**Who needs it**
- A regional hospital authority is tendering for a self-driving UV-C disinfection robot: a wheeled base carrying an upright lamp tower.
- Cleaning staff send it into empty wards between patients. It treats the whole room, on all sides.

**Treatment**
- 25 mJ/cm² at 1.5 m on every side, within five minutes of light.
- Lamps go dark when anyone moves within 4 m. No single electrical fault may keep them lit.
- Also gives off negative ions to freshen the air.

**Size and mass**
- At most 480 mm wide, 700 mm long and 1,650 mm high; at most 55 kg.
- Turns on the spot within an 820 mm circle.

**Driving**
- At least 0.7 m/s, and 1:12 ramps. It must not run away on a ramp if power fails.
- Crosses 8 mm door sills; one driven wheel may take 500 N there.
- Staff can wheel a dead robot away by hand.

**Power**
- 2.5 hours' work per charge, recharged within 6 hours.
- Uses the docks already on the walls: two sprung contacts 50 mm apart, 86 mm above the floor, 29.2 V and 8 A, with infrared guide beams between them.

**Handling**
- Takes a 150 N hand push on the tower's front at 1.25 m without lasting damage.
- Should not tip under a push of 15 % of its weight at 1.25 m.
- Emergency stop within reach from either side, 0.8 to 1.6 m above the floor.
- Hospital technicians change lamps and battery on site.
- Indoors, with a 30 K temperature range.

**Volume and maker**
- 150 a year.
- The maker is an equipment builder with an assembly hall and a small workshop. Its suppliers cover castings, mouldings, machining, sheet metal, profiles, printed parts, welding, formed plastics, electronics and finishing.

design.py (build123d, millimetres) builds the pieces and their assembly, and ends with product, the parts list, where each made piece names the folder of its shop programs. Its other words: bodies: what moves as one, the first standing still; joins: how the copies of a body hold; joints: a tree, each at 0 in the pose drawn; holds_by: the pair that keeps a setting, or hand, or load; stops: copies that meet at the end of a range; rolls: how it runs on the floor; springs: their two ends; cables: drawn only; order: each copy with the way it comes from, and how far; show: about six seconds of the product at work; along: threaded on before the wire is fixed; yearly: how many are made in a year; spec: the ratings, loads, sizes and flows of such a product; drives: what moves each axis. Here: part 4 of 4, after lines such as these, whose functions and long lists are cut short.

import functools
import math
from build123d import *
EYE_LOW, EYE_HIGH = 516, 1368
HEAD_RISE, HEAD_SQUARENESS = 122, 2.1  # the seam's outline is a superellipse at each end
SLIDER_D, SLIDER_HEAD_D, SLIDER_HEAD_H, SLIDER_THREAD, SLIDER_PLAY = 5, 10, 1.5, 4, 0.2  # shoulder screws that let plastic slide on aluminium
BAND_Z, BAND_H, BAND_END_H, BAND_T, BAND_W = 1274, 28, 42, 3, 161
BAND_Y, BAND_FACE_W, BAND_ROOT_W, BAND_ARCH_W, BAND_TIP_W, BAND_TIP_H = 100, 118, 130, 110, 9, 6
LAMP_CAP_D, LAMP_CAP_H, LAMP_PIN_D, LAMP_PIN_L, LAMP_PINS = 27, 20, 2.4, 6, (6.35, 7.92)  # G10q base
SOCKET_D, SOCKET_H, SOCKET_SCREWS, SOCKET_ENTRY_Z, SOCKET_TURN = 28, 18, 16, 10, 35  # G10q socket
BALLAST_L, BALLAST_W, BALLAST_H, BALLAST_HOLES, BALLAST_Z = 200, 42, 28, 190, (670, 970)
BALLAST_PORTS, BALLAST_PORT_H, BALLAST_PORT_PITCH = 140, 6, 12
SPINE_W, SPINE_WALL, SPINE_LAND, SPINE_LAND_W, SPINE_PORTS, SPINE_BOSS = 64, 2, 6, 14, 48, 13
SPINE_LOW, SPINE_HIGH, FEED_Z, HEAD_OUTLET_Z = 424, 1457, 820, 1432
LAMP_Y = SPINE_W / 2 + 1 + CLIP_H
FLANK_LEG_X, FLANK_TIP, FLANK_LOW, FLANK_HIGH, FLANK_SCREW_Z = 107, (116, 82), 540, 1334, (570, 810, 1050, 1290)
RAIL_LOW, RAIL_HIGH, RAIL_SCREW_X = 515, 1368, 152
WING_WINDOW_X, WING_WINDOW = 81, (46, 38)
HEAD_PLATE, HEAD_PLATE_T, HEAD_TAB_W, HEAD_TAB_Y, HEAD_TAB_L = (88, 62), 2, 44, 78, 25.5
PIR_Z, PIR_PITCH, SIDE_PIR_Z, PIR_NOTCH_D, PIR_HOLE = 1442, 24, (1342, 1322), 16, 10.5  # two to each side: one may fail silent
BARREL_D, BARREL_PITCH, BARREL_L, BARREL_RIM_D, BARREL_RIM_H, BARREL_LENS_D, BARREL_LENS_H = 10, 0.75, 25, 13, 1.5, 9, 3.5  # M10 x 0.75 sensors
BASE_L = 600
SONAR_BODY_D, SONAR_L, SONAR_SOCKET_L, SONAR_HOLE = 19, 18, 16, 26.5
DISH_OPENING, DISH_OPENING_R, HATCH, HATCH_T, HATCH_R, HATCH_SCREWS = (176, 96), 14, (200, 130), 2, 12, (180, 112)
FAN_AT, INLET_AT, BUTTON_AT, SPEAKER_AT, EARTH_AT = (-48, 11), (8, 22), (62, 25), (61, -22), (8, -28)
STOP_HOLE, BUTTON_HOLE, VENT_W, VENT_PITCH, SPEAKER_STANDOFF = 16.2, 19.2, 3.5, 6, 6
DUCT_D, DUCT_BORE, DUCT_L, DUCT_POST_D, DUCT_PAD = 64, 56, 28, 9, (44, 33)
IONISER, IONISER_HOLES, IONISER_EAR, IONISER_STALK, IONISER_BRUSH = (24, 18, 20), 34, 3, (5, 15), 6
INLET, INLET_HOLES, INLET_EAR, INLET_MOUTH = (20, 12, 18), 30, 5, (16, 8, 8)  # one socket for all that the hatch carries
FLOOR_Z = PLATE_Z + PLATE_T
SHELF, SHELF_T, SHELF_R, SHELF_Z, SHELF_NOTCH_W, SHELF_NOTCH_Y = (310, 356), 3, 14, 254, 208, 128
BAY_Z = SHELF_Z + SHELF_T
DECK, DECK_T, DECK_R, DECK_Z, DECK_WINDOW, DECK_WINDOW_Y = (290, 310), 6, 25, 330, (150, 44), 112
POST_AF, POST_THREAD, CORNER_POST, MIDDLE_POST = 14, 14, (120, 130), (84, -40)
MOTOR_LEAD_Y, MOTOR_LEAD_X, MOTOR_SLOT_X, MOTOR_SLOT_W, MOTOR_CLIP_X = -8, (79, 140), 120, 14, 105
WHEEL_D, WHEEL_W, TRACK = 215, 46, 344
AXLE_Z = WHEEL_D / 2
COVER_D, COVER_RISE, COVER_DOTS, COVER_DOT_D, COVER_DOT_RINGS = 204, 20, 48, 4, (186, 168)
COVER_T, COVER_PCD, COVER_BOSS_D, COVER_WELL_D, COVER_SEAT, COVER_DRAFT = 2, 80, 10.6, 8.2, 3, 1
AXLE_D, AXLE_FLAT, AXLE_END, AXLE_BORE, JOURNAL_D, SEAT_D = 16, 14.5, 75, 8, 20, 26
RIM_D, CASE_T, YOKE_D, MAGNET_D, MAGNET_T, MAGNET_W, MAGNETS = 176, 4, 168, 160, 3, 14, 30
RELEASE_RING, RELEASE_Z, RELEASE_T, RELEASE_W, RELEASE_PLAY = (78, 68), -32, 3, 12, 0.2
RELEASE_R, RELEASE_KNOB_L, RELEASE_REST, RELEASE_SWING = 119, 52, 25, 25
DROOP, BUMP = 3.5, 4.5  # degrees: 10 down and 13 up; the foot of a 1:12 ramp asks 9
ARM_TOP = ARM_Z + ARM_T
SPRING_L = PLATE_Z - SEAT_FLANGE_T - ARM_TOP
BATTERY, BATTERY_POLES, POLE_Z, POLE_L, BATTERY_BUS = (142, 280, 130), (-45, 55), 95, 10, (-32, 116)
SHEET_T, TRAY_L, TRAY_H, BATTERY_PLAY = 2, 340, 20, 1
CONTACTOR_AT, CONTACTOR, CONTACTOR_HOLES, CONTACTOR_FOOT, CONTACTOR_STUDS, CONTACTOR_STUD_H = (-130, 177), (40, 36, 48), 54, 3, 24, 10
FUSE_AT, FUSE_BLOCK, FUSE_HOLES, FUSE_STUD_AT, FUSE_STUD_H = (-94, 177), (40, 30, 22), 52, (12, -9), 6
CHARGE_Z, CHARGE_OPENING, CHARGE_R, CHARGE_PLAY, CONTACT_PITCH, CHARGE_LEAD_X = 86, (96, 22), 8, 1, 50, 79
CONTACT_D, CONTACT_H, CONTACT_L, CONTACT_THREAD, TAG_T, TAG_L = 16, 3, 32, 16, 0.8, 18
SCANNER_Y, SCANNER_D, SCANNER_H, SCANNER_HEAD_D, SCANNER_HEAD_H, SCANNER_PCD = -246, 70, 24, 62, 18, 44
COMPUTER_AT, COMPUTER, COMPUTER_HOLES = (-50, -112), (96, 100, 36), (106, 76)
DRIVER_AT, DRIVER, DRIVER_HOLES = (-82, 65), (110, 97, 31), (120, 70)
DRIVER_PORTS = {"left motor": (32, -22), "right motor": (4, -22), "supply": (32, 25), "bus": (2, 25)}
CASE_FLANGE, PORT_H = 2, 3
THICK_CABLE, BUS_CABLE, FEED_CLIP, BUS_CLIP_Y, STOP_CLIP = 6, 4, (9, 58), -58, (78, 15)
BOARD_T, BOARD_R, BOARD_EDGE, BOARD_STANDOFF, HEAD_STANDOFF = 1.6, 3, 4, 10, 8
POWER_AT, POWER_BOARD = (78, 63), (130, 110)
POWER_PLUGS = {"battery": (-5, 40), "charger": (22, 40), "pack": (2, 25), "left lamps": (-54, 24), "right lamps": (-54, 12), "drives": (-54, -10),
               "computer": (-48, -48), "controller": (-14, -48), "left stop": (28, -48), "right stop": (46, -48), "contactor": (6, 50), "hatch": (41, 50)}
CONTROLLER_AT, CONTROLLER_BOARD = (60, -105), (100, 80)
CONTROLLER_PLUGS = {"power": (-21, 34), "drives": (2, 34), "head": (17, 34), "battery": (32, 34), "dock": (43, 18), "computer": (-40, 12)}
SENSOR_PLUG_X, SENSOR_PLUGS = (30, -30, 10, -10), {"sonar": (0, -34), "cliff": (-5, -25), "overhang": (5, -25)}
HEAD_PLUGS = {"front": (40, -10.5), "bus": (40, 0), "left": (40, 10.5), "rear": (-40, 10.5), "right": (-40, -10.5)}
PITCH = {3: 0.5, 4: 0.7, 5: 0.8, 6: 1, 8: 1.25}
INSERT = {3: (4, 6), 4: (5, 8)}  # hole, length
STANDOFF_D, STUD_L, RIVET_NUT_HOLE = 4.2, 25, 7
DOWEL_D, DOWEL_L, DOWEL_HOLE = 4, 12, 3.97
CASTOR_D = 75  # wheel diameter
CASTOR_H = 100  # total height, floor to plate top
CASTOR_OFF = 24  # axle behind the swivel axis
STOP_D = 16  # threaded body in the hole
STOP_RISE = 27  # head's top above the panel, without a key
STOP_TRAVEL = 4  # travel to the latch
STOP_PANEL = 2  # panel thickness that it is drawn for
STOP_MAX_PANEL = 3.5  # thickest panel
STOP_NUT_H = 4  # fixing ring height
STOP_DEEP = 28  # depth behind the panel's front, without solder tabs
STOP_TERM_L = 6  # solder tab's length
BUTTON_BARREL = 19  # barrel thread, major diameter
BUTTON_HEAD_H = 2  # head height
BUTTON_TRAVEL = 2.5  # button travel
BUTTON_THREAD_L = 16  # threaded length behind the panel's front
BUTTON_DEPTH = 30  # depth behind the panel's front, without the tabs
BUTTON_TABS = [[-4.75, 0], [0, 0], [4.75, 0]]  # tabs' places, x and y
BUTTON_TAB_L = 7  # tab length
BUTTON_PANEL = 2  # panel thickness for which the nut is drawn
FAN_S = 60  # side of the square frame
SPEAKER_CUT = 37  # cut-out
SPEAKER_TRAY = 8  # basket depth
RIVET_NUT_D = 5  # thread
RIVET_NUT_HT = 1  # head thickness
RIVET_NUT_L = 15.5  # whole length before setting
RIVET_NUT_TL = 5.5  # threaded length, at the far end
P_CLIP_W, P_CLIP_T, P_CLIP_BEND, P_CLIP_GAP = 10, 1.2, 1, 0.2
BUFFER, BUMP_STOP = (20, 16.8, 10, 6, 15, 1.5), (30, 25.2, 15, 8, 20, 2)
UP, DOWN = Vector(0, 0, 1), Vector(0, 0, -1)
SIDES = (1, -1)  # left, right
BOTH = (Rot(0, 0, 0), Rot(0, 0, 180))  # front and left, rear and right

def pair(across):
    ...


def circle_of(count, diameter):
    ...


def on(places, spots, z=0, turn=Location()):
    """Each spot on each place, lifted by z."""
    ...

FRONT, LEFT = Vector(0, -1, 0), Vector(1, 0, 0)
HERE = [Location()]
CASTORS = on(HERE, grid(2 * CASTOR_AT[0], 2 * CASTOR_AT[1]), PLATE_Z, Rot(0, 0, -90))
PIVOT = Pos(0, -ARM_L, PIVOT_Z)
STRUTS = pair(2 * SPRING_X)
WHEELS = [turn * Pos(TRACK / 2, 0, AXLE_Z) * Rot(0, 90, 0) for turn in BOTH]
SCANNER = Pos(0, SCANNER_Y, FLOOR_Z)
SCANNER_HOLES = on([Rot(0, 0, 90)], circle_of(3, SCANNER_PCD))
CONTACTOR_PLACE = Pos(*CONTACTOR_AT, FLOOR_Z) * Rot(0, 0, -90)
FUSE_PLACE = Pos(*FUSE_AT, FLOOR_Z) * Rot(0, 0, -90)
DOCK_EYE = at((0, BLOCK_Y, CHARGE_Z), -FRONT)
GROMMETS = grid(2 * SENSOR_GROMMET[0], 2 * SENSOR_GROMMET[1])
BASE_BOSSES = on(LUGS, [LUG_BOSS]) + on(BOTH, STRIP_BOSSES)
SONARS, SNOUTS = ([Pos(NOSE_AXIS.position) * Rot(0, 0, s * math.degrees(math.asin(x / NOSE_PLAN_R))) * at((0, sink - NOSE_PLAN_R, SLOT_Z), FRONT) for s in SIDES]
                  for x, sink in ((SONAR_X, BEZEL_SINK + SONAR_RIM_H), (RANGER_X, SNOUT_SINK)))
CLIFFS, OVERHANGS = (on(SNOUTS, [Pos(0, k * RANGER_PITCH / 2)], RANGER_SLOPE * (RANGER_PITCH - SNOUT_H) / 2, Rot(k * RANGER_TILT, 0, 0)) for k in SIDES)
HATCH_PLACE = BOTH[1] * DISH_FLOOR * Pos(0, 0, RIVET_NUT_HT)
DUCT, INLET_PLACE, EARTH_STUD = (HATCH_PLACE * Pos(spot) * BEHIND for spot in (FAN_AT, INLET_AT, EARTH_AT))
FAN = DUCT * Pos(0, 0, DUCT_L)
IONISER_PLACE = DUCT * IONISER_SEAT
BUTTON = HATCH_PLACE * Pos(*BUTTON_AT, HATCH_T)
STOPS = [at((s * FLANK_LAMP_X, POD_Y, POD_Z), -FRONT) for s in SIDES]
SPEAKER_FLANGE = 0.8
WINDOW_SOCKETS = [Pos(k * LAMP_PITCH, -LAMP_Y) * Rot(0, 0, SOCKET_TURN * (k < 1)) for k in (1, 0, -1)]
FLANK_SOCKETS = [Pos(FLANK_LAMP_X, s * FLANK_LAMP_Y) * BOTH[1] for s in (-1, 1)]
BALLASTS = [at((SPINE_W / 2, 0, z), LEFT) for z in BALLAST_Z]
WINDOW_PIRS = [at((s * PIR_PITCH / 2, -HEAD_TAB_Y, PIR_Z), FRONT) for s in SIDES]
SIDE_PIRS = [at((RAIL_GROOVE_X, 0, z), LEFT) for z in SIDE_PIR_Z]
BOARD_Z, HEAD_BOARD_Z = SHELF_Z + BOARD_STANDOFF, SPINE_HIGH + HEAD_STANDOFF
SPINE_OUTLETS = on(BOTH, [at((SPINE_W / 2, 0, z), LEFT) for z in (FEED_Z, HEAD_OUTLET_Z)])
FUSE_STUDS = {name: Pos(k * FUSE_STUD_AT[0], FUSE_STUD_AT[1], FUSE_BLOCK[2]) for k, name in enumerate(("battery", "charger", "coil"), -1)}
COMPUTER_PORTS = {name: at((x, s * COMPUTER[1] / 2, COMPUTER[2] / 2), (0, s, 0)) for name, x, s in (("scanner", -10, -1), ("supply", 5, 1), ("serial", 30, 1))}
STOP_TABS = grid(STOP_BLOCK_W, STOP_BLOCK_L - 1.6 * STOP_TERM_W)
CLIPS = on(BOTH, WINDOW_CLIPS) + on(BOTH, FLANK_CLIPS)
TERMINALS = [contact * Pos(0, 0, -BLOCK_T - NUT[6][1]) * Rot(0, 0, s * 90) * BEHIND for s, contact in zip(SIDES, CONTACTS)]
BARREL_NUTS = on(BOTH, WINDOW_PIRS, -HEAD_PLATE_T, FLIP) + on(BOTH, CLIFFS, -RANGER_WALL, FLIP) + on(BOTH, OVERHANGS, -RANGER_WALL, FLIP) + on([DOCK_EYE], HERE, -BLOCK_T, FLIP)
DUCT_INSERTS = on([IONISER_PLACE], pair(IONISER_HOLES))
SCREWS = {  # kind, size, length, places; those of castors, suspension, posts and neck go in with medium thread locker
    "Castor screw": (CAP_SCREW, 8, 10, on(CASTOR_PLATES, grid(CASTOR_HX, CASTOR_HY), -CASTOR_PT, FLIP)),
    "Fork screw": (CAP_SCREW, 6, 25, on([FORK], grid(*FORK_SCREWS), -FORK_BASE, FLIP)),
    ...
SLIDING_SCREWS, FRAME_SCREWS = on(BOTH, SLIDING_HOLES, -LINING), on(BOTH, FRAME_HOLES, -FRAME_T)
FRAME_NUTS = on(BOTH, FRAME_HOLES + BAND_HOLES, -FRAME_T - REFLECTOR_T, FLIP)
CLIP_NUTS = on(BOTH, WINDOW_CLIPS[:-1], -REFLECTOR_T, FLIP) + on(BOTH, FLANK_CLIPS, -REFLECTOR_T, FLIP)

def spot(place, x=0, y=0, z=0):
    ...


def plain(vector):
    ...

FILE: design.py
def lead(d, colour, *corners, starts_on="frame"):
    """A cable that runs from corner to corner, and rounds each at a little over three diameters; its first bend moves with its start."""
    points = [Vector(corner) for corner in corners]
    ways = [(b - a).normalized() for a, b in zip(points, points[1:])]
    through = [(points[0], ways[0])]
    for corner, before, after in zip(points[1:], ways, ways[1:]):
        cut = (3 * d + 0.5) * math.tan(math.radians(before.get_angle(after)) / 2)
        through += [(corner - before * cut, before), (corner + after * cut, after)]
    through.append((points[-1], ways[-1]))
    assert all((b - a).dot(way) > 0 for (a, way), (b, _) in zip(through, through[1:])), corners
    return {"d": d, "finish": colour + " plastic", "through": [["frame" if k > 2 else starts_on, plain(p), plain(way)] for k, (p, way) in enumerate(through)]}


def twin(colour, apart, *corners):
    """Two thin leads side by side, the second one black."""
    return [lead(1.6, tint, *[Vector(corner) + Vector(apart).normalized() * s * 1.25 for corner in corners]) for s, tint in zip(SIDES, (colour, "black"))]


def level(point, z):
    return Vector(point.X, point.Y, z)


def clipped(d):
    """The height of a cable in its clip under the deck."""
    return DECK_Z - P_CLIP_T - d / 2


def rise(point, z):
    """From a plug straight up to the height at which its cable runs."""
    return point, level(point, z)


def drop(point, z):
    return level(point, z), point


PLUG_H = {"battery": 16, "charger": 13, "pack": 15, "left lamps": 11, "right lamps": 11, "drives": 11}
SIGNAL_PLUG_H, CHARGE_RUN, SIGNAL_RUN, POWER_RUN, MOTOR_RUN = 7, 290, 300, 306, 314


def power_plug(name, x=0, y=0):
    return spot(Pos(*POWER_AT, BOARD_Z + BOARD_T) * Pos(POWER_PLUGS[name]), x, y, PLUG_H.get(name, SIGNAL_PLUG_H))


def controller_plug(place):
    return spot(Pos(*CONTROLLER_AT, BOARD_Z + BOARD_T) * Pos(place), z=SIGNAL_PLUG_H)


def driver_port(name):
    return spot(Pos(*DRIVER_AT, BAY_Z) * Pos(DRIVER_PORTS[name]), z=DRIVER[2] + PORT_H)


def computer_port(name, out=0):
    return spot(Pos(*COMPUTER_AT, BAY_Z) * COMPUTER_PORTS[name], z=PORT_H + out)


def head_plug(name, out=0):
    x, y = HEAD_PLUGS[name]
    return Vector(x + math.copysign(out, x), y, HEAD_BOARD_Z + BOARD_T + 2)


def ballast_port(turn, which, end, k, out=0):
    return spot(turn * BALLASTS[which], k * BALLAST_PORT_PITCH, end * BALLAST_PORTS / 2, BALLAST_H + BALLAST_PORT_H + out)


def battery_pole(k, out=0):
    return Vector(BATTERY_POLES[k], BATTERY[1] / 2 + POLE_L + out, FLOOR_Z + SHEET_T + POLE_Z)


def contactor_stud(s, out=0):
    return spot(CONTACTOR_PLACE, s * CONTACTOR_STUDS / 2, 0, CONTACTOR[2] + CONTACTOR_STUD_H + out)


def fuse_stud(name):
    return spot(FUSE_PLACE * FUSE_STUDS[name], z=FUSE_STUD_H)


def on_hatch(*corners):
    return [spot(HATCH_PLACE, *corner) for corner in corners]


def supply_cables():
    plus, minus, notch_y = power_plug("battery", -3.6), power_plug("battery", 3.6), SHELF_NOTCH_Y + 20
    tap_off, coil = contactor_stud(-1, -CONTACTOR_STUD_H / 2) + LEFT * 5, spot(CONTACTOR_PLACE, CONTACTOR[0] / 2, -8, CONTACTOR[2] / 2)
    cables = [
        lead(5, "red", battery_pole(0), battery_pole(0, 39), contactor_stud(-1, 39), contactor_stud(-1)),
        lead(5, "red", contactor_stud(1), contactor_stud(1, 22), (-96, notch_y + 6, 215), (-96, notch_y - 2, POWER_RUN + 6), (plus.X, notch_y - 8, POWER_RUN + 6), *drop(plus, POWER_RUN + 6)),
        lead(5, "black", battery_pole(1), battery_pole(1, 24), (BATTERY_POLES[1], notch_y + 6, POWER_RUN), *drop(minus, POWER_RUN)),
        lead(3.5, "red", tap_off, *drop(fuse_stud("battery"), tap_off.Z)),
        lead(3.5, "red", *rise(fuse_stud("charger"), 175), (-86, notch_y + 2, 222), (-86, notch_y - 12, CHARGE_RUN), (0, 124, CHARGE_RUN), *drop(power_plug("pack", y=3), CHARGE_RUN + 2)),
        lead(2, "red", *rise(fuse_stud("coil"), 170), (-92, notch_y - 6, 205), (-92, notch_y - 6, CHARGE_RUN - 8), *drop(power_plug("contactor", -2.5), CHARGE_RUN - 6)),
        *twin("yellow", (1, 1, 1), coil, coil + FRONT * 10, level(coil + FRONT * 10, 170), (-97, notch_y - 7, 235), (-97, notch_y - 13, CHARGE_RUN - 14),
              (60, notch_y - 13, CHARGE_RUN - 14), *drop(power_plug("contactor", 1.25), CHARGE_RUN - 6)),
        lead(6, "blue", *rise(power_plug("drives"), MOTOR_RUN), *drop(driver_port("supply"), MOTOR_RUN)),
        lead(4, "black", *rise(power_plug("computer"), SIGNAL_RUN), level(computer_port("supply", 50), SIGNAL_RUN), computer_port("supply", 22), computer_port("supply")),
        lead(6, "grey", *rise(power_plug("controller"), SIGNAL_RUN - 4), *drop(controller_plug(CONTROLLER_PLUGS["power"]), SIGNAL_RUN - 4)),
    ]
    for s, terminal, colour in zip(SIDES, TERMINALS, ("red", "black")):  # the charging leads keep out of the battery's way
        tag, plug, x = spot(terminal, 0, TAG_L, 2.5), power_plug("charger", s * 2.1), s * CHARGE_LEAD_X
        cables.append(lead(3.5, colour, tag, (x, tag.Y, tag.Z), (x, tag.Y, 165), (x, notch_y + 16, 240), (x, notch_y + 4, SIGNAL_RUN - 3), (plug.X, notch_y - 12, SIGNAL_RUN - 3), *drop(plug, SIGNAL_RUN - 3)))
    for s, side in zip(SIDES, ("left", "right")):  # each motor lead loops beside the battery, which gives the arm its slack
        (inner, outer), y, z, port = (s * x for x in MOTOR_LEAD_X), MOTOR_LEAD_Y, BAY_Z + P_CLIP_T + THICK_CABLE / 2, driver_port(side + " motor")
        cables.append(lead(THICK_CABLE, "black", (s * (TRACK / 2 - AXLE_END + 8), 0, AXLE_Z), (inner, 0, AXLE_Z), (inner, 0, 160), (inner, 70, 160), (inner + s * 20, 70, 215), (outer, y, 215),
                           (outer, y, z), (port.X, y, z), (port.X, y, MOTOR_RUN), *drop(port, MOTOR_RUN), starts_on="arm"))
    return cables

def signal_cables():
    scanner, notch_y = spot(SCANNER, -SCANNER_D / 2 - PORT_H, 0, SCANNER_H / 2), SHELF_NOTCH_Y + 20
    riser = computer_port("scanner", -SCANNER_Y + COMPUTER_AT[1] - COMPUTER[1] / 2 - PORT_H)
    pack, eye, x = Vector(BATTERY_BUS[0], BATTERY[1] / 2 + PORT_H, FLOOR_Z + SHEET_T + BATTERY_BUS[1]), spot(DOCK_EYE, z=-BARREL_L), -CHARGE_LEAD_X
    cables = [
        lead(4, "black", scanner, level(riser, scanner.Z), riser, computer_port("scanner")),
        lead(3, "grey", *rise(controller_plug(CONTROLLER_PLUGS["computer"]), SIGNAL_RUN), level(computer_port("serial", 40), SIGNAL_RUN), computer_port("serial", 24), computer_port("serial")),
        lead(3, "violet", *rise(controller_plug(CONTROLLER_PLUGS["drives"]), POWER_RUN), *drop(driver_port("bus"), POWER_RUN)),
        lead(3, "violet", pack, pack - FRONT * 20, level(pack - FRONT * 20, MOTOR_RUN + 4), (20, 100, MOTOR_RUN + 4), (120, 60, MOTOR_RUN + 4), (120, -40, MOTOR_RUN + 4), *drop(controller_plug(CONTROLLER_PLUGS["battery"]), MOTOR_RUN + 4)),
        lead(3, "grey", eye, eye + FRONT * 18, (x + 18, eye.Y - 18, eye.Z - 6), (x, eye.Y + 4, eye.Z - 6), (x, eye.Y + 4, 170), (x, notch_y + 22, 245), (x + 8, notch_y + 14, MOTOR_RUN - 10),
             (100, notch_y + 4, MOTOR_RUN - 8), (104, 95, MOTOR_RUN - 4), (135, 80, MOTOR_RUN - 4), (135, -60, MOTOR_RUN - 4), *drop(controller_plug(CONTROLLER_PLUGS["dock"]), MOTOR_RUN - 4)),
    ]
    corners = [on(BOTH, places) for places in (SONARS, CLIFFS, OVERHANGS)]
    for grommet, k, x in zip(GROMMETS, (0, 1, 3, 2), SENSOR_PLUG_X):
        hole = grommet.position
        out, onward = math.copysign(1, hole.X), math.copysign(1, hole.Y)
        for (aside, y), sensors, length, lane, run in zip(SENSOR_PLUGS.values(), corners, (SONAR_L, BARREL_L, BARREL_L), (4, 0, -4), (POWER_RUN + 2, POWER_RUN - 3, POWER_RUN - 8)):
            down, tail, behind = level(hole, run) + LEFT * out * lane, spot(sensors[k], z=-length), spot(sensors[k], z=-length - 14)
            along = [(out * (148 + lane), step, run) for step in (-80, CORNER_POST[1])] if hole.Y > 0 else []
            cables.append(lead(3, "grey", *rise(controller_plug((x + aside, y)), run + 14 * (hole.Y > 0)), *along, down, level(down, 228), level(behind, 214 - lane * 2) + FRONT * onward * (10 - 2 * lane), behind, tail))
    return cables


def hatch_cables():
    """All that the hatch carries is wired to its socket on the bench; the cable to it has a loop that lets the hatch out 200."""
    (x, y), mouth, plug = INLET_AT, spot(INLET_PLACE, z=INLET[2] - INLET_MOUTH[2]), power_plug("hatch")
    turn, apart = spot(INLET_PLACE, z=INLET[2] + 30), spot(HATCH_PLACE, 1, 1, 1) - spot(HATCH_PLACE)
    fan, low, riser_y = (FAN_AT[0], FAN_AT[1] - FAN_S / 2, -DUCT_L - 2), y - INLET[1] / 2, SHELF_NOTCH_Y + 40
    ioniser, earth = (FAN_AT[0] + 6, FAN_AT[1] - DUCT_PAD[1] - IONISER[2] + 5, -(DUCT_L + IONISER[1]) / 2), (EARTH_AT[0], EARTH_AT[1] + TAG_L, -2.5)
    tag = (SPEAKER_AT[0], SPEAKER_AT[1] - SPEAKER_CUT / 2 + 1.5, HATCH_T - SPEAKER_STANDOFF - SPEAKER_FLANGE - SPEAKER_TRAY - 1.5)
    cables = [
        lead(THICK_CABLE, "grey", mouth, turn, level(turn, 135), (34, riser_y, 135), (34, riser_y, MOTOR_RUN + 8), (plug.X - 50, plug.Y + 4, MOTOR_RUN + 8), *drop(plug, MOTOR_RUN + 8)),
        *twin("red", apart, *on_hatch(fan, (fan[0], -28, fan[2]), (-10, -28, fan[2]), (-10, 0, -9), (-10, y, -9), (x - INLET[0] / 2, y, -9))),
        *twin("red", apart, *on_hatch(ioniser, (*ioniser[:2], -36), (x - 5, ioniser[1], -36), (x - 5, 4, -30), (x - 5, 4, -12), (x - 5, low, -12))),
        *twin("white", apart, *on_hatch(tag, (*tag[:2], -36), (x + 5, 4, -36), (x + 5, 4, -12), (x + 5, low, -12))),
        lead(2, "green", *on_hatch(earth, (x, earth[1] + 6, earth[2]), (x, low - 7, -7), (x, low, -7))),
    ]
    for k, s, deep in ((0, -1, -46), (2, 1, -52)):
        tab = (BUTTON_AT[0] + BUTTON_TABS[k][0], BUTTON_AT[1])
        cables.append(lead(2, "yellow", *on_hatch((*tab, HATCH_T - BUTTON_DEPTH - BUTTON_TAB_L), (*tab, deep), (34, y + 2 * s, deep), (34, y + 2 * s, -12), (x + INLET[0] / 2, y + 2 * s, -12))))
    return cables


def tower_cables():
    bus, outlet = controller_plug(CONTROLLER_PLUGS["head"]), head_plug("bus", 18)
    over, below = HEAD_OUTLET_Z + BUS_CABLE, HEAD_OUTLET_Z - BUS_CABLE  # the bus shares its bushing with a stop cable
    cables = [lead(BUS_CABLE, "grey", *rise(bus, clipped(BUS_CABLE)), (0, BUS_CLIP_Y - 22, clipped(BUS_CABLE)), (0, -12, clipped(BUS_CABLE)), (0, -12, over - 50),
                   (0, 0, over), level(outlet, over), outlet, head_plug("bus"))]
    for s, side, stop in zip(SIDES, ("left", "right"), STOPS):
        tab, plug, under = spot(stop * STOP_TABS[0], z=-STOP_DEEP - STOP_TERM_L), power_plug(side + " stop"), Vector(12, s * STOP_CLIP[1], clipped(BUS_CABLE))
        cables.append(lead(BUS_CABLE, "yellow", *rise(plug, under.Z), *([under + LEFT * 90] if s < 0 else []), under, level(under, below - 120), (s * 8, 0, below - 30),
                           (s * 8, 0, below), (s * 50, 0, below), (tab.X, 22, tab.Z), tab))
    for turn, side, face, across in zip(BOTH, ("left", "right"), ("front", "rear"), ("right", "left")):
        def here(*point):
            return spot(turn, *point)

        def port(which, end, k, out):
            return ballast_port(turn, which, end, k, out), ballast_port(turn, which, end, k)

        foot = here(FEED_CLIP[0], 0, clipped(THICK_CABLE))
        beside = here(0, -2.4, 0)  # a side's second sensor shares the plug of another side's first
        cables += [
            lead(THICK_CABLE, "orange", *rise(power_plug(side + " lamps"), SIGNAL_RUN - 6), foot - FRONT * (FEED_CLIP[1] + 28), foot, level(foot, FEED_Z),
                 level(port(0, 1, 0, 20)[0], FEED_Z), *port(0, 1, 0, 20)),
            lead(4, "orange", *port(0, 1, 1, 26)[::-1], *port(1, 1, 0, 26)),
            lead(2, "white", spot(turn * WINDOW_PIRS[0], z=-BARREL_L), spot(turn * WINDOW_PIRS[0], z=-BARREL_L - 11), here(52, -HEAD_TAB_Y + BARREL_L + 11, PIR_Z), head_plug(face, 14), head_plug(face)),
            lead(2, "white", spot(turn * WINDOW_PIRS[1], z=-BARREL_L), spot(turn * WINDOW_PIRS[1], z=-BARREL_L - 11), here(-52, -HEAD_TAB_Y + BARREL_L + 11, PIR_Z),
                 head_plug(across, 14) + beside, head_plug(across) + beside),
            lead(2, "white", spot(turn * SIDE_PIRS[0], z=-BARREL_L), here(WING_WINDOW_X, 0, SIDE_PIR_Z[0]), here(WING_WINDOW_X, 0, PIR_Z - 20), head_plug(side, 18), head_plug(side)),
            lead(2, "white", spot(turn * SIDE_PIRS[1], z=-BARREL_L), here(WING_WINDOW_X - 7, 0, SIDE_PIR_Z[1]), here(WING_WINDOW_X - 7, 0, PIR_Z - 20),
                 head_plug(face, 18) - beside, head_plug(face) - beside),
        ]
        for k, socket, lane in zip((-1, 0, 1), WINDOW_SOCKETS, (0, 38.4, 34.6)):
            entry = turn * socket * Pos(0, 0, SPINE_LOW + SOCKET_ENTRY_Z)
            behind = [spot(entry, (LAMP_Y - lane) / math.sin(math.radians(SOCKET_TURN)))] if lane else []
            start, ends = spot(entry, SOCKET_D / 2 - 2), port(0, -1, k, 14)
            corner = here(SPINE_W / 2 + BALLAST_H + BALLAST_PORT_H + 14, -(lane or LAMP_Y), start.Z)
            cables.append(lead(3, "white", start, *behind, corner, level(ends[0], RAIL_LOW - 30), *ends))
        for k, socket in zip((-1, 1), FLANK_SOCKETS):
            entry, ends = turn * socket * Pos(0, 0, RAIL_LOW + SOCKET_ENTRY_Z), port(1, -1, k, 34)
            corner = spot(entry, SOCKET_D / 2 + 18)
            cables.append(lead(3, "white", spot(entry, SOCKET_D / 2 - 2), corner, level(corner, FLANK_LOW + 40), level(ends[0], BALLAST_Z[0]), *ends))
    return cables


# ---------------------------------------------------------------- product

def named(name, *numbers):
    return [f"{name}-{k}" for k in numbers]


def every(name, count, first=1):
    return named(name, *range(first, first + count))


def put(names, way=UP, travel=40):
    return {"put": [names] if isinstance(names, str) else names, "from": plain(way), "travel": travel}


def fitted(name, places, numbers=None, sense=1, travel=30):
    """Steps for copies that go in along their own axes: one step for each direction."""
    ways = {}
    for k in numbers or range(1, len(places) + 1):
        ways.setdefault(tuple(plain(Plane(places[k - 1]).z_dir * sense)), []).append(k)
    return [put(named(name, *same), way, travel) for way, same in ways.items()]


def driven(name, numbers=None):
    return fitted(name, SCREWS[name][3], numbers, travel=SCREWS[name][2] + 4)


def share(k, count, first=1):
    """The numbers of the copies that belong to the k-th of several like places."""
    return range(first + k * count, first + (k + 1) * count)


def group(name, *steps):
    return {"group": name, "steps": list(steps)}


def made(folder, material, finish):
    return {"folder": folder, "material": material, "finish": finish}


def bought(name, material, finish, grams, **more):
    return {"bought": name, "material": material, "finish": finish, "grams": grams, **more}


def thread(male, size, start, end, pitch=None):
    return {"male": male, "d": size, "pitch": pitch or PITCH[size], "from": plain(start), "to": plain(end)}


def tapped_at(places, size, depth):
    return [thread(False, size, spot(p), spot(p, z=depth)) for p in places]


HUB_MOTOR = "8.5 inch servo hub motor 24 V 200 W, direct drive, 4096-line encoder, Hall sensors, thermistor and spring-applied brake 4 N m, 24 V 8 W, with latching hand release and its switch"
CASTOR = "swivel apparatus castor, top plate 77 x 67, 75 x 25 conductive rubber, offset 24, 60 kg"
STOP_BUTTON = "emergency stop button 16 mm, 30 mm head, twist release, 2 NC"
POWER_SWITCH = "panel push button 19 mm, latching, flush, 5 A"
AXIAL_FAN = "axial fan 60 x 60 x 25, 12 V, 38 m3/h"
LOUDSPEAKER = "full-range loudspeaker 40 x 40 x 18, 8 ohm, 3 W"
LASER_SCANNER = "laser scanner 360 degrees, 12 m, 5 V 2 W, USB"
RUBBER_STOP, LARGE_RUBBER_STOP = "rubber foot with stud 20 x 10, M6 x 15, 17 kg", "rubber foot with stud 30 x 15, M8 x 20, 40 kg"
SONAR = "ultrasonic distance sensor 19 mm barrel, 5 V"
BAR, SHEET, MIRROR, COVER = "aluminium 6061-T6", "aluminium 5052-H32", "aluminium 1050-H14", "PC-ABS"
WHITE, LAMP_GLASS = "#f1f1f6 paint", "#dff1ff plastic"
BARREL_THREAD = [thread(True, BARREL_D, (0, 0, 0), (0, 0, -BARREL_L), BARREL_PITCH)]
SLIDER_THREADS = [thread(True, 3, (0, 0, 0), (0, 0, -SLIDER_THREAD))]
MOTOR_FIXED = ("Motor axle", "Stator carrier", "Motor stator", "Motor windings", "Motor encoder", "Brake body")
MOTOR_TURNING = ("Motor rotor", "Motor shell", "Motor lid", "Motor seal", "Brake disc", "Tyre")
HATCH_WAY = Plane(HATCH_PLACE).z_dir
PATHS = [(k, side, LEFT * s, FRONT * s) for k, (side, s) in enumerate(zip(("left", "right"), SIDES))]


def motor(k, parts, ring):
    return [f"{part}-{k + 1}" for part in parts] + named(ring, *share(k, 2))


def lamp_steps(name, numbers, way):
    return [{"put": named(name, k), "path": [plain(UP * (LAMP_PIN_L + 0.5)), plain(way * 120)]} for k in numbers]


def suspension_steps():
    return [
        put(every("Spring seat", 2), DOWN), *driven("Seat screw"), *[put([f"Buffer-{k}", f"Buffer stud-{k}"]) for k in (1, 2)],
        group("fork", put("Fork-1"), put(every("Dowel", 2))), put("@fork", DOWN), *driven("Fork screw"),
        group("pivot block", put("Pivot block-1"), put("Bush-1", LEFT), put("Bush-2", -LEFT), put(every("Dowel", 2, 3))),
        *[group(side + " axle block", put(f"Axle block-{k + 1}"), put(named("Dowel", *share(k, 2, 5)), DOWN)) for k, side, _, _ in PATHS],
        group("arm", put("Arm-1"), put("@pivot block", DOWN), put("@left axle block"), put("@right axle block"), *driven("Arm screw"),
              *[put([f"Bump stop-{k}", f"Bump stop stud-{k}"]) for k in (1, 2)], put(every("Spring", 2))),
        put("@arm", DOWN, 100), put("Pivot pin-1", LEFT, 90), put("Circlip-1", -LEFT, 10),
        *[put(motor(k, MOTOR_FIXED, "Bearing inner ring") + motor(k, MOTOR_TURNING, "Bearing outer ring") + named("Brake lever", k + 1), out, 90) for k, _, out, _ in PATHS],
        put(every("Axle cap", 2)), *driven("Axle screw"),
    ]


def holder_steps(k):
    n, name = k + 1, f"{('Left', 'Right')[k % 2]} sensor holder-{k // 2 + 1}"
    return [group(f"holder {n}", put(name), put([f"Sonar body-{n}", f"Sonar face-{n}"], Plane(on(BOTH, SONARS)[k]).z_dir, 25),
                  *fitted("Cliff sensor", on(BOTH, CLIFFS), [n]), *fitted("Sensor nut", BARREL_NUTS, [n + 4]),
                  *fitted("Overhang sensor", on(BOTH, OVERHANGS), [n]), *fitted("Sensor nut", BARREL_NUTS, [n + 8], travel=24)),
            put(f"@holder {n}"), *driven("Holder screw", share(k, 2)),
            group(f"lug {n}", put(f"Shell lug-{n}"), *fitted("Insert", BASE_BOSSES, [n], travel=12)), put(f"@lug {n}"), *driven("Lug screw", share(k, 2))]


def tower_steps(k, side, out, ahead):
    n, flank_clips, window_clips = k + 1, share(k, 2, 7), share(k, 3)
    return [
        group(side + " wing", put(f"Wing plate-{2 * n - 1}"), put(named("Lamp socket", *flank_clips)), *driven("Wing socket screw", share(k, 4))),
        group(side + " stop", put(f"Stop pod-{n}"), put(named("Pod insert", *share(k, 2)), DOWN, 10),
              put([f"Stop button body-{n}", f"Stop button head-{n}"], -FRONT), put(f"Stop button nut-{n}", FRONT, 100), put(f"Stop button contacts-{n}", FRONT, 100)),
        group(side + " upper wing", put(f"Wing plate-{2 * n}"), put(f"@{side} stop"), *driven("Pod screw", share(k, 2))),
        put(f"@{side} wing", out), put(f"@{side} upper wing", out), *driven("Wing screw", share(k, 4)),
        put(named("Ballast", *share(k, 2)), out), *driven("Ballast screw", share(k, 4)),
        group(side + " reflector", put(f"Flank reflector-{n}"), *fitted("Clip nut", CLIP_NUTS, share(k, 2, 5), travel=5)),
        group(side + " flank", put(f"Seam rail-{n}"), put(f"@{side} reflector", -out), *driven("Flank screw", share(k, 4)),
              *fitted("Lamp clip", CLIPS, flank_clips), *driven("Clip screw", flank_clips), put(named("Presence sensor", *share(k, 2, 5)), out)),
        put(f"@{side} flank", out, 80), *driven("Rail screw", share(k, 2)),
        group(side + " window", put(f"Window reflector-{n}"), *fitted("Frame nut", FRAME_NUTS, share(k, 8), travel=5), *fitted("Clip nut", CLIP_NUTS, share(k, 2), travel=5)),
        put(f"@{side} window", ahead, 80), *driven("Reflector screw", share(k, 4)), *fitted("Lamp clip", CLIPS, window_clips), *driven("Clip screw", window_clips),
    ]


def closing_steps(k, ahead):
    n, shell = k + 1, ("Front", "Rear")[k]
    in_lugs, in_strips = list(share(k, 6))[:2], list(share(k, 6))[2:]
    strips = [step for j, _, out, _ in PATHS for step in (group(f"strip {j + 1}", put(f"Seam strip-{j + 1}"), *fitted("Insert", BASE_BOSSES, share(j, 4, 5), travel=12)), put(f"@strip {j + 1}", -ahead, 25))]
    return [
        *([] if k else [group("tower cover", put("Tower shell-1"), put("Crown strip-1", -ahead, 25))]),
        put(("@tower cover", "Rear tower shell-1")[k], ahead, 160), *driven("Shell screw", share(k, 2)), *fitted("Sliding screw", SLIDING_SCREWS, share(k, 6), travel=12),
        *lamp_steps("Window lamp", share(k, 3), ahead),
        put(f"Window frame-{n}", ahead, 60), put(f"Band-{n}", ahead, 60), *driven("Band screw", share(k, 2)), *fitted("Frame screw", FRAME_SCREWS, share(k, 6), travel=12),
        group(f"bezel {n}", put(f"Bezel-{n}"), put(f"Scanner pane-{n}", -ahead, 20)),
        group(shell + " cover", put(shell + " shell-1"), put(f"@bezel {n}", -ahead), *([put(every("Rivet nut", 4), HATCH_WAY, 20)] if k else [*strips, *driven("Base screw", in_strips)])),
        put(f"@{shell} cover", ahead, 300), *driven("Base screw", in_lugs + in_strips * k),
    ]


product = {
    "name": "UV-C disinfection robot",
    "yearly": 150,
    "pieces": {
        # Tower shells and frames are painted on both faces and on their cut edges, with a pigmented two-pack polyurethane that stops 254 nm
        "Tower shell": made("tower_shell", COVER, WHITE),
        "Rear tower shell": made("rear_tower_shell", COVER, WHITE),
        "Crown strip": made("crown_strip", "PA12", "black plastic"),
        "Stop pod": made("stop_pod", "PA12", "yellow plastic"),
        "Front shell": made("front_shell", COVER, WHITE),
        "Rear shell": made("rear_shell", COVER, WHITE),
        "Window frame": made("window_frame", "ABS", "#2b2b33 paint"),
        "Band": made("band", SHEET, "#3a3a48 paint"),
        "Collar": made("collar", "acetal (POM)", "#8a8a96 plastic"),
        "Bezel": made("bezel", "PA12", "black plastic"),
        "Scanner pane": made("scanner_pane", "acrylic", "#15151c plastic"),  # passes infrared
        "Shell lug": made("shell_lug", "PA12", "white plastic"),
        "Seam strip": made("seam_strip", "PA12", "white plastic"),
        "Left sensor holder": made("left_holder", "PA12", "black plastic"),
        "Right sensor holder": made("right_holder", "PA12", "black plastic"),
        "Wheel cover": made("wheel_cover", "ABS", "#666c9c plastic"),
        "Hatch": made("hatch", SHEET, WHITE),
        "Air duct": made("air_duct", "PA12", "white plastic"),
        "Spine": made("spine", "aluminium 6063-T6", "aluminium"),
        "Seam rail": made("seam_rail", "aluminium 6063-T6", "aluminium"),
        "Window reflector": made("window_reflector", MIRROR, "aluminium"),
        "Flank reflector": made("flank_reflector", MIRROR, "aluminium"),
        "Wing plate": made("wing_plate", SHEET, "aluminium"),
        "Foot plate": made("foot_plate", SHEET, "aluminium"),
        "Head plate": made("head_plate", SHEET, "aluminium"),
        "Neck post": made("neck_post", BAR, "aluminium"),
        "Bottom plate": made("bottom_plate", BAR, "aluminium"),
        "Shelf": made("shelf", SHEET, "aluminium"),
        "Deck": made("deck", BAR, "aluminium"),
        "Lower post": made("lower_post", BAR, "aluminium"),
        "Upper post": made("upper_post", BAR, "aluminium"),
        "Battery tray": made("battery_tray", SHEET, "aluminium"),
        "Battery strap": made("battery_strap", SHEET, "aluminium"),
        "Battery pad": made("battery_pad", "foam", "dark grey foam"),
        "Strap keeper": made("strap_keeper", "PA12", "white plastic"),
        "Contact block": made("contact_block", "PA12", "black plastic"),
        "Charging contact": made("charging_contact", "brass C360", "nickel"),
        "Fork": made("fork", BAR, "aluminium"),
        "Arm": made("arm", BAR, "aluminium"),
        "Pivot block": made("pivot_block", BAR, "aluminium"),
        "Axle block": made("axle_block", BAR, "aluminium"),
        "Axle cap": made("axle_cap", BAR, "aluminium"),
        "Pivot pin": made("pivot_pin", "stainless steel 303", "stainless steel"),
        "Spring": made("spring", "spring steel", "zinc steel"),
        "Spring seat": made("spring_seat", BAR, "aluminium"),
        "Power board": made("power_board", "FR4", "green"),
        "Controller board": made("controller_board", "FR4", "green"),
        "Head board": made("head_board", "FR4", "green"),
        "Motor axle": bought(HUB_MOTOR, "steel", "steel", 200),
        "Stator carrier": bought(HUB_MOTOR, "aluminium", "aluminium", 77),
        "Motor stator": bought(HUB_MOTOR, "electrical steel", "steel", 1170),
        "Motor windings": bought(HUB_MOTOR, "copper", "copper", 550),
        "Motor encoder": bought(HUB_MOTOR, "FR4", "green plastic", 16),
        "Bearing inner ring": bought(HUB_MOTOR, "bearing steel", "steel", 14),
        "Bearing outer ring": bought(HUB_MOTOR, "bearing steel", "steel", 23),
        "Motor rotor": bought(HUB_MOTOR, "steel with neodymium magnets", "nickel", 555),
        "Motor shell": bought(HUB_MOTOR, "aluminium", "black paint", 495, threads=tapped_at(on(circle_of(3, COVER_PCD), HERE, WHEEL_W / 2), 4, -2 * CASE_T - 1)),
        "Motor lid": bought(HUB_MOTOR, "aluminium", "black paint", 275),
        "Motor seal": bought(HUB_MOTOR, "rubber NBR", "black rubber", 3),
        "Brake body": bought(HUB_MOTOR, "steel with a copper coil", "zinc steel", 560),
        "Brake lever": bought(HUB_MOTOR, "steel with a plastic knob", "red paint", 70),
        "Brake disc": bought(HUB_MOTOR, "aluminium with a friction lining", "dark grey paint", 32),
        "Tyre": bought(HUB_MOTOR, "rubber", "black rubber", 600),
        "Castor plate": bought(CASTOR, "zinc steel", "zinc steel", 153),
        "Castor fork": bought(CASTOR, "zinc steel", "zinc steel", 194),
        "Castor wheel": bought(CASTOR, "rubber", "grey rubber", 92),
        "Window lamp": bought("UV-C lamp 254 nm, 30 W, G10q, in a quartz sleeve 30 x 980", "quartz glass", LAMP_GLASS, 210),
        "Flank lamp": bought("UV-C lamp 254 nm, 24 W, G10q, in a quartz sleeve 30 x 793", "quartz glass", LAMP_GLASS, 175),
        "Lamp socket": bought("ceramic G10q socket with PTFE lead", "ceramic", "white ceramic", 26, threads=tapped_at(pair(SOCKET_SCREWS), 3, 6)),
        "Lamp clip": bought("stainless spring clip for 30 mm tube", "stainless spring steel 301", "stainless steel", 4, flexible=True),
        "Ballast": bought("electronic ballast 24 V DC, 3 x 30 W, with plug sockets", "aluminium", "aluminium", 290),
        "Battery": bought("LiFePO4 battery 25.6 V 40 Ah with BMS protection, fuse, thermistor and a charge gauge on CAN", "ABS", "#27456e plastic", 8200),
        "Contactor": bought("DC contactor 50 A, coil 24 V 3 W", "PA6", "black plastic", 190),
        "Fuse block": bought("two-way blade fuse block 32 V with fuses 2 A and 15 A", "PA6", "black plastic", 32),
        "Computer": bought("fanless navigation computer 12 V 15 W with WLAN", "aluminium", "dark grey paint", 520),
        "Servo driver": bought("two-axis servo driver 24 V, 15 A, 30 A peak, CAN, with brake chopper, two outputs for holding brakes and inputs for their release switches", "aluminium", "black paint", 430),
        "Scanner base": bought(LASER_SCANNER, "ABS", "black plastic", 130, threads=tapped_at(SCANNER_HOLES, 3, 7)),
        "Scanner head": bought(LASER_SCANNER, "ABS", "black plastic", 55),
        "Sonar body": bought(SONAR, "ABS", "#38383e plastic", 7),
        "Sonar face": bought(SONAR, "aluminium", "#77777e paint", 3),
        "Cliff sensor": bought("infrared time-of-flight cliff sensor M10 x 0.75, 5 V, 1 m, 100 Hz, analogue output", "nickel brass", "black plastic", 11, threads=BARREL_THREAD),
        "Overhang sensor": bought("infrared time-of-flight sensor M10 x 0.75, 5 V, 4 m, 8 x 8 zones over 45 degrees, I2C, with four-core lead", "nickel brass", "black plastic", 11, threads=BARREL_THREAD),
        "Dock receiver": bought("infrared receiver for the dock's left and right beam, M10 x 0.75, 5 V, with four-core lead", "nickel brass", "black plastic", 10, threads=BARREL_THREAD),
        "Presence sensor": bought("PIR motion sensor M10 x 0.75, 5 V, 5 m", "nickel brass", "black plastic", 10, threads=BARREL_THREAD),
        "Ioniser": bought("negative ion generator 12 V 1 W, with its brush on a stalk", "ABS", "black plastic", 18),
        "Hatch socket": bought("keyed latching socket, 10 ways, 5 A, with mounting ears", "PA6", "black plastic", 7, threads=tapped_at(pair(INLET_HOLES), 3, INLET_EAR)),
        "Fan frame": bought(AXIAL_FAN, "pbt, glass-filled", "black plastic", 37.7),
        "Fan rotor": bought(AXIAL_FAN, "pbt, glass-filled, on a steel ring magnet", "dark grey plastic", 26),
        "Stop button body": bought(STOP_BUTTON, "pa6", "black plastic", 5, threads=[thread(True, STOP_D, (0, 0, -STOP_MAX_PANEL - STOP_NUT_H - 2), (0, 0, -0.5), 1)]),
        "Stop button head": bought(STOP_BUTTON, "pa6", "red plastic", 6),
        "Stop button nut": bought(STOP_BUTTON, "pa6", "grey plastic", 1.5, threads=[thread(False, STOP_D, (0, 0, -STOP_PANEL - STOP_NUT_H), (0, 0, -STOP_PANEL), 1)]),
        "Stop button contacts": bought(STOP_BUTTON, "pa6", "grey plastic", 5),
        "Power switch body": bought(POWER_SWITCH, "stainless steel 304", "stainless steel", 21.6, threads=[thread(True, BUTTON_BARREL, (0, 0, 0), (0, 0, -BUTTON_THREAD_L), 1)]),
        "Power switch button": bought(POWER_SWITCH, "stainless steel 304", "stainless steel", 3.6),
        "Power switch nut": bought(POWER_SWITCH, "nickel brass", "nickel", 4.2, threads=[thread(False, BUTTON_BARREL, (0, 0, -BUTTON_PANEL), (0, 0, -BUTTON_PANEL - 3), 1)]),
        "Speaker frame": bought(LOUDSPEAKER, "zinc steel", "zinc steel", 27),
        "Speaker magnet": bought(LOUDSPEAKER, "hard ferrite", "black ferrite", 16),
        "Speaker cone": bought(LOUDSPEAKER, "paper", "black paper", 0.8, flexible=True),
        "Speaker terminals": bought(LOUDSPEAKER, "tinned brass on fibre board", "tin", 0.38),
        "Bush": bought("flanged plain bush 10 x 12 x 10, flange 18, plastic", "filled pa6 with solid lubricant", "dark grey plastic", 0.71),
        "Circlip": bought("shaft circlip DIN 471 10 x 1, groove 9.6 x 1.1", "spring steel", "blackened spring steel", 0.43),
        "Buffer": bought(RUBBER_STOP, "rubber", "black rubber", 2.72),
        "Buffer stud": bought(RUBBER_STOP, "zinc steel", "zinc steel", 5.79, threads=[thread(True, BUFFER[3], (0, 0, 0), (0, 0, BUFFER[4]))]),
        "Bump stop": bought(LARGE_RUBBER_STOP, "rubber", "black rubber", 9.36),
        "Bump stop stud": bought(LARGE_RUBBER_STOP, "zinc steel", "zinc steel", 16.27, threads=[thread(True, BUMP_STOP[3], (0, 0, 0), (0, 0, BUMP_STOP[4]))]),
        "Sliding screw": bought("low-head shoulder screw 5 x 3.2, M3 x 4, head 10", "stainless steel 304", "stainless steel", 1.5, threads=SLIDER_THREADS),
        "Frame screw": bought("low-head shoulder screw 5 x 2.2, M3 x 4, head 10", "stainless steel 304", "blackened steel", 1.4, threads=SLIDER_THREADS),
        "Grommet": bought("nylon snap bushing for a 20 mm hole, 17 bore, 3 mm panel", "PA6", "black plastic", 1.1, flexible=True),
        "Spine grommet": bought("nylon snap bushing for a 20 mm hole, 17 bore, 6 mm panel", "PA6", "black plastic", 1.3, flexible=True),
        "Cable clip": bought("nylon P-clip 6 mm, 10 wide, M4, black", "PA6", "black plastic", 0.65, flexible=True),
        "Bus clip": bought("nylon P-clip 4 mm, 10 wide, M4, black", "PA6", "black plastic", 0.55, flexible=True),
        "Rivet nut": bought("blind rivet nut M5, flat head, sheet 3-5.5, steel", "zinc steel", "zinc steel", 2.21,
                            threads=[thread(False, RIVET_NUT_D, (0, 0, RIVET_NUT_HT - RIVET_NUT_L + RIVET_NUT_TL), (0, 0, RIVET_NUT_HT - RIVET_NUT_L))]),
        "Ring terminal": bought("crimp ring terminal M6, 2.5 mm2", "tinned copper", "tin", 1.5),
        "Earth terminal": bought("crimp ring terminal M4, 1.5 mm2, with a toothed ring", "tinned copper", "tin", 1.2),
        "Dowel": {"bought": f"ISO2338 {DOWEL_D}x{DOWEL_L}"},
        "Stud": {"bought": f"ROD M6x{STUD_L}"},
        "Insert": {"bought": f"INSERT M4x{INSERT[4][1]}"},
        "Pod insert": {"bought": f"INSERT M3x{INSERT[3][1]}"},
        "Duct insert": {"bought": f"INSERT M3x{INSERT[3][1]}"},
        "Contact nut": {"bought": "ISO4032 M6"},
        "Fan nut": {"bought": "ISO10511 M4"},
        "Earth nut": {"bought": "ISO10511 M4"},
        "Sensor nut": {"bought": "ISO4035 M10x0.75"},
        "Shelf nut": {"bought": "CLINCH M4"},
        "Frame nut": {"bought": "CLINCH M3"},
        "Clip nut": {"bought": "CLINCH M3"},
        "Board standoff": {"bought": f"STANDOFF M3x{BOARD_STANDOFF}"},
        "Head standoff": {"bought": f"STANDOFF M3x{HEAD_STANDOFF}"},
        "Speaker standoff": {"bought": f"STANDOFF M3x{SPEAKER_STANDOFF}"},
        **{name: {"bought": f"{kind} M{size}x{length}", **({"finish": "blackened steel"} if name == "Band screw" else {})}
           for name, ((kind, _), size, length, _) in SCREWS.items()},
    },
    "bodies": {
        "frame": ["Bottom plate-1"],
        "arm": ["Arm-1", "Pivot block-1", *every("Dowel", 6, 3), *every("Arm screw", 12), *every("Axle screw", 4),
                *[copy for name in ("Bush", "Axle block", "Axle cap", "Bump stop", "Bump stop stud") for copy in every(name, 2)],
                *[copy for k in (0, 1) for copy in motor(k, MOTOR_FIXED, "Bearing inner ring")]],
        **{side + " wheel": [f"Wheel cover-{k + 1}", *named("Cover screw", *share(k, 3)), *motor(k, MOTOR_TURNING, "Bearing outer ring")] for k, side, _, _ in PATHS},
        **{side + " brake lever": [f"Brake lever-{k + 1}"] for k, side, _, _ in PATHS},
        **{f"castor {part} {k}": [f"Castor {part}-{k}"] for part in ("fork", "wheel") for k in range(1, 5)},
        "scanner head": ["Scanner head-1"], "fan rotor": ["Fan rotor-1"], "left stop head": ["Stop button head-1"], "right stop head": ["Stop button head-2"],
        "switch button": ["Power switch button-1"],
    },
    "joins": [
        *[[bush, "Pivot block-1", "press"] for bush in every("Bush", 2)],
        *[[f"Dowel-{j}", block, "press"] for k, block in enumerate(["Fork-1", "Pivot block-1", *every("Axle block", 2)]) for j in share(k, 2)],
        *[[f"Axle cap-{k}", f"Motor axle-{k}", "clamp"] for k in (1, 2)],
        ["Battery pad-1", "Battery strap-1", "glue"],
        ["Crown strip-1", "Tower shell-1", "glue"],
        ["Circlip-1", "Pivot pin-1", "snap"],  # opened with pliers
        *[[grommet, "Shelf-1", "snap"] for grommet in every("Grommet", 4)],
        *[[grommet, "Spine-1", "snap"] for grommet in every("Spine grommet", 4)],
        *[[part, "Shelf-1", "press"] for part in every("Shelf nut", 10) + every("Board standoff", 8)],
        *[[part, "Head plate-1", "press"] for part in every("Head standoff", 4)],
        *[[part, "Hatch-1", "press"] for part in every("Speaker standoff", 4)],
        *[[f"Frame nut-{k + 1}", f"Window reflector-{k // 8 + 1}", "press"] for k in range(16)],
        *[[f"Clip nut-{k + 1}", f"{('Window', 'Flank')[k // 4]} reflector-{k // 2 % 2 + 1}", "press"] for k in range(8)],
        *[[clip, tube, "clamp"] for clip, tube in zip(every("Lamp clip", 10), named("Window lamp", 1, 3, 2, 4, 6, 5) + every("Flank lamp", 4))],
        # Inserts are knurled and set hot
        *[[insert, part, "press"] for insert, part in zip(every("Insert", 12), every("Shell lug", 4) + 4 * ["Seam strip-1"] + 4 * ["Seam strip-2"])],
        *[[f"Pod insert-{k + 1}", f"Stop pod-{k // 2 + 1}", "press"] for k in range(4)],
        *[[insert, "Air duct-1", "press"] for insert in every("Duct insert", 2)],
        *[[part, f"Bezel-{k}", "glue"] for k, shell in enumerate(("Front", "Rear"), 1) for part in (shell + " shell-1", f"Scanner pane-{k}")],
        *[[f"Sonar body-{k + 1}", f"{('Left', 'Right')[k % 2]} sensor holder-{k // 2 + 1}", "glue"] for k in range(4)],
        *[[nut, "Rear shell-1", "crimp"] for nut in every("Rivet nut", 4)],
    ],

    "joints": [
        {"name": "suspension", "type": "hinge", "on": "frame", "moves": "arm", "at": plain(spot(PIVOT)), "axis": [1, 0, 0], "range": [-DROOP, BUMP]},
        *[{"name": side + " wheel", "type": "hinge", "on": "arm", "moves": side + " wheel", "at": plain(spot(WHEELS[k])), "axis": [1, 0, 0]} for k, side, _, _ in PATHS],
        *[{"name": side + " brake release", "type": "hinge", "on": "arm", "moves": side + " brake lever", "at": plain(spot(WHEELS[k], z=RELEASE_Z)), "axis": [1, 0, 0], "range": [0, RELEASE_SWING],
           "holds_by": [f"Brake lever-{k + 1}", f"Brake body-{k + 1}"]} for k, side, _, _ in PATHS],
        *[{"name": f"castor swivel {k}", "type": "hinge", "on": "frame", "moves": f"castor fork {k}", "at": plain(spot(castor)), "axis": [0, 0, 1]} for k, castor in enumerate(CASTORS, 1)],
        *[{"name": f"castor wheel {k}", "type": "hinge", "on": f"castor fork {k}", "moves": f"castor wheel {k}", "at": plain(spot(castor, -CASTOR_OFF, 0, CASTOR_D / 2 - CASTOR_H)), "axis": [1, 0, 0]}
          for k, castor in enumerate(CASTORS, 1)],
        {"name": "scan", "type": "hinge", "on": "frame", "moves": "scanner head", "at": plain(spot(SCANNER, z=SCANNER_H)), "axis": [0, 0, 1]},
        {"name": "fan", "type": "hinge", "on": "frame", "moves": "fan rotor", "at": plain(spot(FAN)), "axis": list(HATCH_WAY)},
        *[{"name": side + " stop", "type": "slide", "on": "frame", "moves": side + " stop head", "at": plain(spot(STOPS[k], z=STOP_RISE)), "axis": plain(FRONT), "range": [0, STOP_TRAVEL]}
          for k, side, _, _ in PATHS],
        {"name": "switch", "type": "slide", "on": "frame", "moves": "switch button", "at": plain(spot(BUTTON, z=BUTTON_HEAD_H)), "axis": list(-HATCH_WAY), "range": [0, BUTTON_TRAVEL]},
    ],
    "stops": [{"joint": "suspension", "at": -DROOP, "between": ["Axle cap-1", "Buffer-1"]}, {"joint": "suspension", "at": BUMP, "between": ["Spring seat-1", "Bump stop-1"]}],
    "springs": [{"copy": f"Spring-{k}", "from": ["arm", plain(spot(strut, z=ARM_TOP))], "to": ["frame", plain(spot(strut, z=ARM_TOP + SPRING_L))]} for k, strut in enumerate(STRUTS, 1)],
    "drives": [
        *[{"joint": side + " wheel", "by": [f"Motor stator-{k + 1}", f"Motor rotor-{k + 1}"], "rated": 4, "peak": 12, "speed": 430, "brake": True} for k, side, _, _ in PATHS],
    ],
    "rolls": {"along": [0, -1, 0], "wheels": [["left wheel", "Tyre-1"], ["right wheel", "Tyre-2"], *[[f"castor wheel {k}", f"Castor wheel-{k}"] for k in range(1, 5)]]},
    # Rails: the battery (25.6 V, 40 A, own fuse) feeds the power board through the contactor, by 6 mm2 leads and an XT60 plug. From there:
    #   lamps 25.6 V 12 A: 20 A fuse, shunt, soft-start MOSFETs, lamp relay, two orange feeds with VH plugs up the spine to four ballasts, a four-core PTFE lead to each lamp;
    #   drives 25.6 V 6 A, 17 A peak: 15 A fuse, drive relay, a blue lead with an XT30 plug, servo driver; one lead to each hub motor with phases, brake, release switch,
    #   encoder, Hall sensors and thermistor.
    # The logic is fed from both sides of the contactor, through a 3 A fuse and a soft switch: both relay coils; 12 V 1.7 A for computer (which feeds the scanner by USB), fan and ioniser;
    #   5 V 0.8 A for the controller board with four sonars, four cliff sensors, four overhang sensors on I2C, dock receiver, loudspeaker and CAN to driver and battery,
    #   and for the head board with four PIR sensors. Four more PIR sensors have supply and signal cores of their own in the head board's cable, and the controller board reads them.
    # The robot backs onto its dock along the dock's two infrared beams, and the controller reads the contacts' voltage. The dock charges at 29.2 V 8 A through a Mini-Fit plug,
    # the board's 15 A fuse and diodes, a Mega-Fit plug and the fuse block's 15 A fuse, to the battery's side of the contactor: a flat or switched-off robot charges, and stays off.
    # The contactor's coil runs through the fuse block's 2 A fuse, the power switch and one contact of each stop button; their other contacts feed both relay coils.
    # A stop leaves the logic up, and the controller reads and reports it. Switched off, lamps and drives drop at once, and the controller holds the logic until the computer has shut down.
    # MOSFETs and relay lie in series, and each needs its own command from the controller and the head board's pulses, which no pin of the controller touches.
    # The MOSFETs make and break the current; the relay switches dry. Before each run the controller tries each alone, and reads the lamps' voltage and current.
    # The lamps burn only at a station, after 10 s of standing still: PIR sensors take their own motion for a person's.
    # The windows give more light than the flanks, so each station is lit in two halves, with a quarter turn in the dark between them.
    # With both brake levers lifted the robot is wheeled by hand, with or without power, and the driver does not start.
    # The hatch's earth stud, on a patch kept free of paint, is bonded through socket and power board to the chassis; the castors' treads earth that.
    "cables": supply_cables() + signal_cables() + hatch_cables() + tower_cables(),
    "order": [
        put("Bottom plate-1"), put(every("Lower post", 6)), *driven("Post screw"), put(every("Stud", 6)), put(["Scanner base-1", "Scanner head-1"]), *driven("Scanner screw"),
        group("contacts", put("Contact block-1"), put([*every("Charging contact", 2), "Dock receiver-1"], -FRONT), put([*every("Contact nut", 2), "Sensor nut-13"], FRONT),
              put(every("Ring terminal", 2), FRONT), put(every("Contact nut", 2, 3), FRONT)),
        put("@contacts", DOWN), *driven("Block screw"),
        *suspension_steps(),
        *[put([f"Castor {part}-{k}" for part in ("plate", "fork", "wheel")], DOWN) for k in range(1, 5)],
        *[{"put": named("Castor screw", *range(k + 1, 17, 2)), "path": [plain(DOWN * 12), plain(out * 4), plain(DOWN * 90)]} for k, _, out, _ in PATHS],  # past the axle bolts
        *[step for k in range(4) for step in holder_steps(k)],
        put("Battery tray-1"), put("Strap keeper-1"), *driven("Keeper screw"),
        put("Contactor-1"), *driven("Contactor screw"), put("Fuse block-1"), *driven("Fuse block screw"),
        group("shelf", put("Shelf-1"), put(every("Shelf nut", 10), DOWN, 5), put(every("Board standoff", 8), DOWN, 15), put(every("Grommet", 4), UP, 10),
              put(["Computer-1", "Servo driver-1", "Power board-1", "Controller board-1"]), *driven("Case screw"), *driven("Board screw")),
        put("@shelf"), put(every("Cable clip", 2, 3)), *driven("Cable clip screw", (6, 7)), put(every("Upper post", 6)),
        group("foot", put("Foot plate-1"), put(every("Lamp socket", 6)), *driven("Foot socket screw")),
        group("head", put("Head plate-1"), put(every("Head standoff", 4), DOWN, 12), put(every("Presence sensor", 2), FRONT), put(every("Presence sensor", 2, 3), -FRONT),
              put(every("Sensor nut", 2), -FRONT, 30), put(every("Sensor nut", 2, 3), FRONT, 30)),
        # The tower is built and wired on the bench. Each finished lead goes plug first through its bushing and down spine and neck; the clips close over all five last.
        group("column", put("Spine-1"), *fitted("Spine grommet", SPINE_OUTLETS, travel=15),
              put("@foot", DOWN), put("Collar-1", DOWN), put("Neck post-1", DOWN, 50), *driven("Spine screw"), put("Deck-1", DOWN), *driven("Neck screw"),
              *[step for path in PATHS for step in tower_steps(*path)],
              put("@head"), *driven("Head screw"), put("Head board-1"), *driven("Head board screw"),
              put(every("Cable clip", 2) + every("Bus clip", 3), DOWN), *driven("Cable clip screw", range(1, 6))),
        put("@column"), *driven("Deck screw"),
        *[step for k, clip in enumerate(CLIPS[6:], 1) for step in lamp_steps("Flank lamp", [k], Plane(clip).z_dir)],
        group("strap", put("Battery strap-1"), put("Battery pad-1", DOWN)), group("battery", put("Battery-1"), put("@strap", UP, 140)),
        put("@battery", -FRONT, 420), *driven("Strap screw"),
        *[step for k, _, _, ahead in PATHS for step in closing_steps(k, ahead)],
        group("duct", put("Air duct-1"), *fitted("Duct insert", DUCT_INSERTS, travel=10), *fitted("Ioniser", [IONISER_PLACE]), *driven("Ioniser screw")),
        group("hatch", put("Hatch-1"), put(every("Speaker standoff", 4), HATCH_WAY, 10),
              put(["Speaker frame-1", "Speaker magnet-1", "Speaker cone-1", "Speaker terminals-1"], -HATCH_WAY), *driven("Speaker screw"),
              put("@duct", -HATCH_WAY), put(["Fan frame-1", "Fan rotor-1"], -HATCH_WAY),
              put(named("Fan nut", 1, 2), -Plane(HATCH_PLACE).y_dir, 12), put(named("Fan nut", 3, 4), Plane(HATCH_PLACE).y_dir, 12), *driven("Fan screw"),
              *driven("Earth screw"), put("Earth terminal-1", -HATCH_WAY), put("Earth nut-1", -HATCH_WAY),
              put("Hatch socket-1", -HATCH_WAY), *driven("Hatch socket screw"),
              put(["Power switch body-1", "Power switch button-1"], HATCH_WAY, 50), put("Power switch nut-1", -HATCH_WAY, 50)),
        put("@hatch", HATCH_WAY, 80), *driven("Hatch screw"),
        put("Wheel cover-1", LEFT), put("Wheel cover-2", -LEFT), *driven("Cover screw"),
    ],
    "show": [
        {"move": {"roll": 700, "scan": 1080, "fan": 1080}, "seconds": 1.5},
        {"move": {"roll": 850, "suspension": BUMP, "scan": 1440, "fan": 1440}, "seconds": 0.5, "steady": True},
        {"move": {"roll": 1000, "suspension": 0, "scan": 1800, "fan": 1800}, "seconds": 0.5, "steady": True},
        {"move": {"roll": 900, "scan": 2520, "fan": 2520, **{f"castor swivel {k}": 180 for k in range(1, 5)}}, "seconds": 1},
        {"move": {"scan": 2880, "fan": 2880}, "seconds": 0.5, "steady": True},
        {"light": True, "seconds": 1},
        {"move": {"scan": 3960, "fan": 3960}, "seconds": 1.5, "steady": True},
    ],
    "spec": {"size": [TRACK + WHEEL_W + 2 * COVER_RISE, BASE_L, EYE_HIGH + HEAD_RISE], "grams": 46000, "volts": 25.6, "watts": 375, "run_hours": 2.5,
             "loads": [{"on": "Band-1", "newtons": 150, "way": plain(-FRONT), "at": [0, -BAND_Y, BAND_Z]},  # a hand
                       {"on": "Spring seat-1", "newtons": 500, "way": plain(UP)}]},  # a wheel on its bump stop at a sill
}
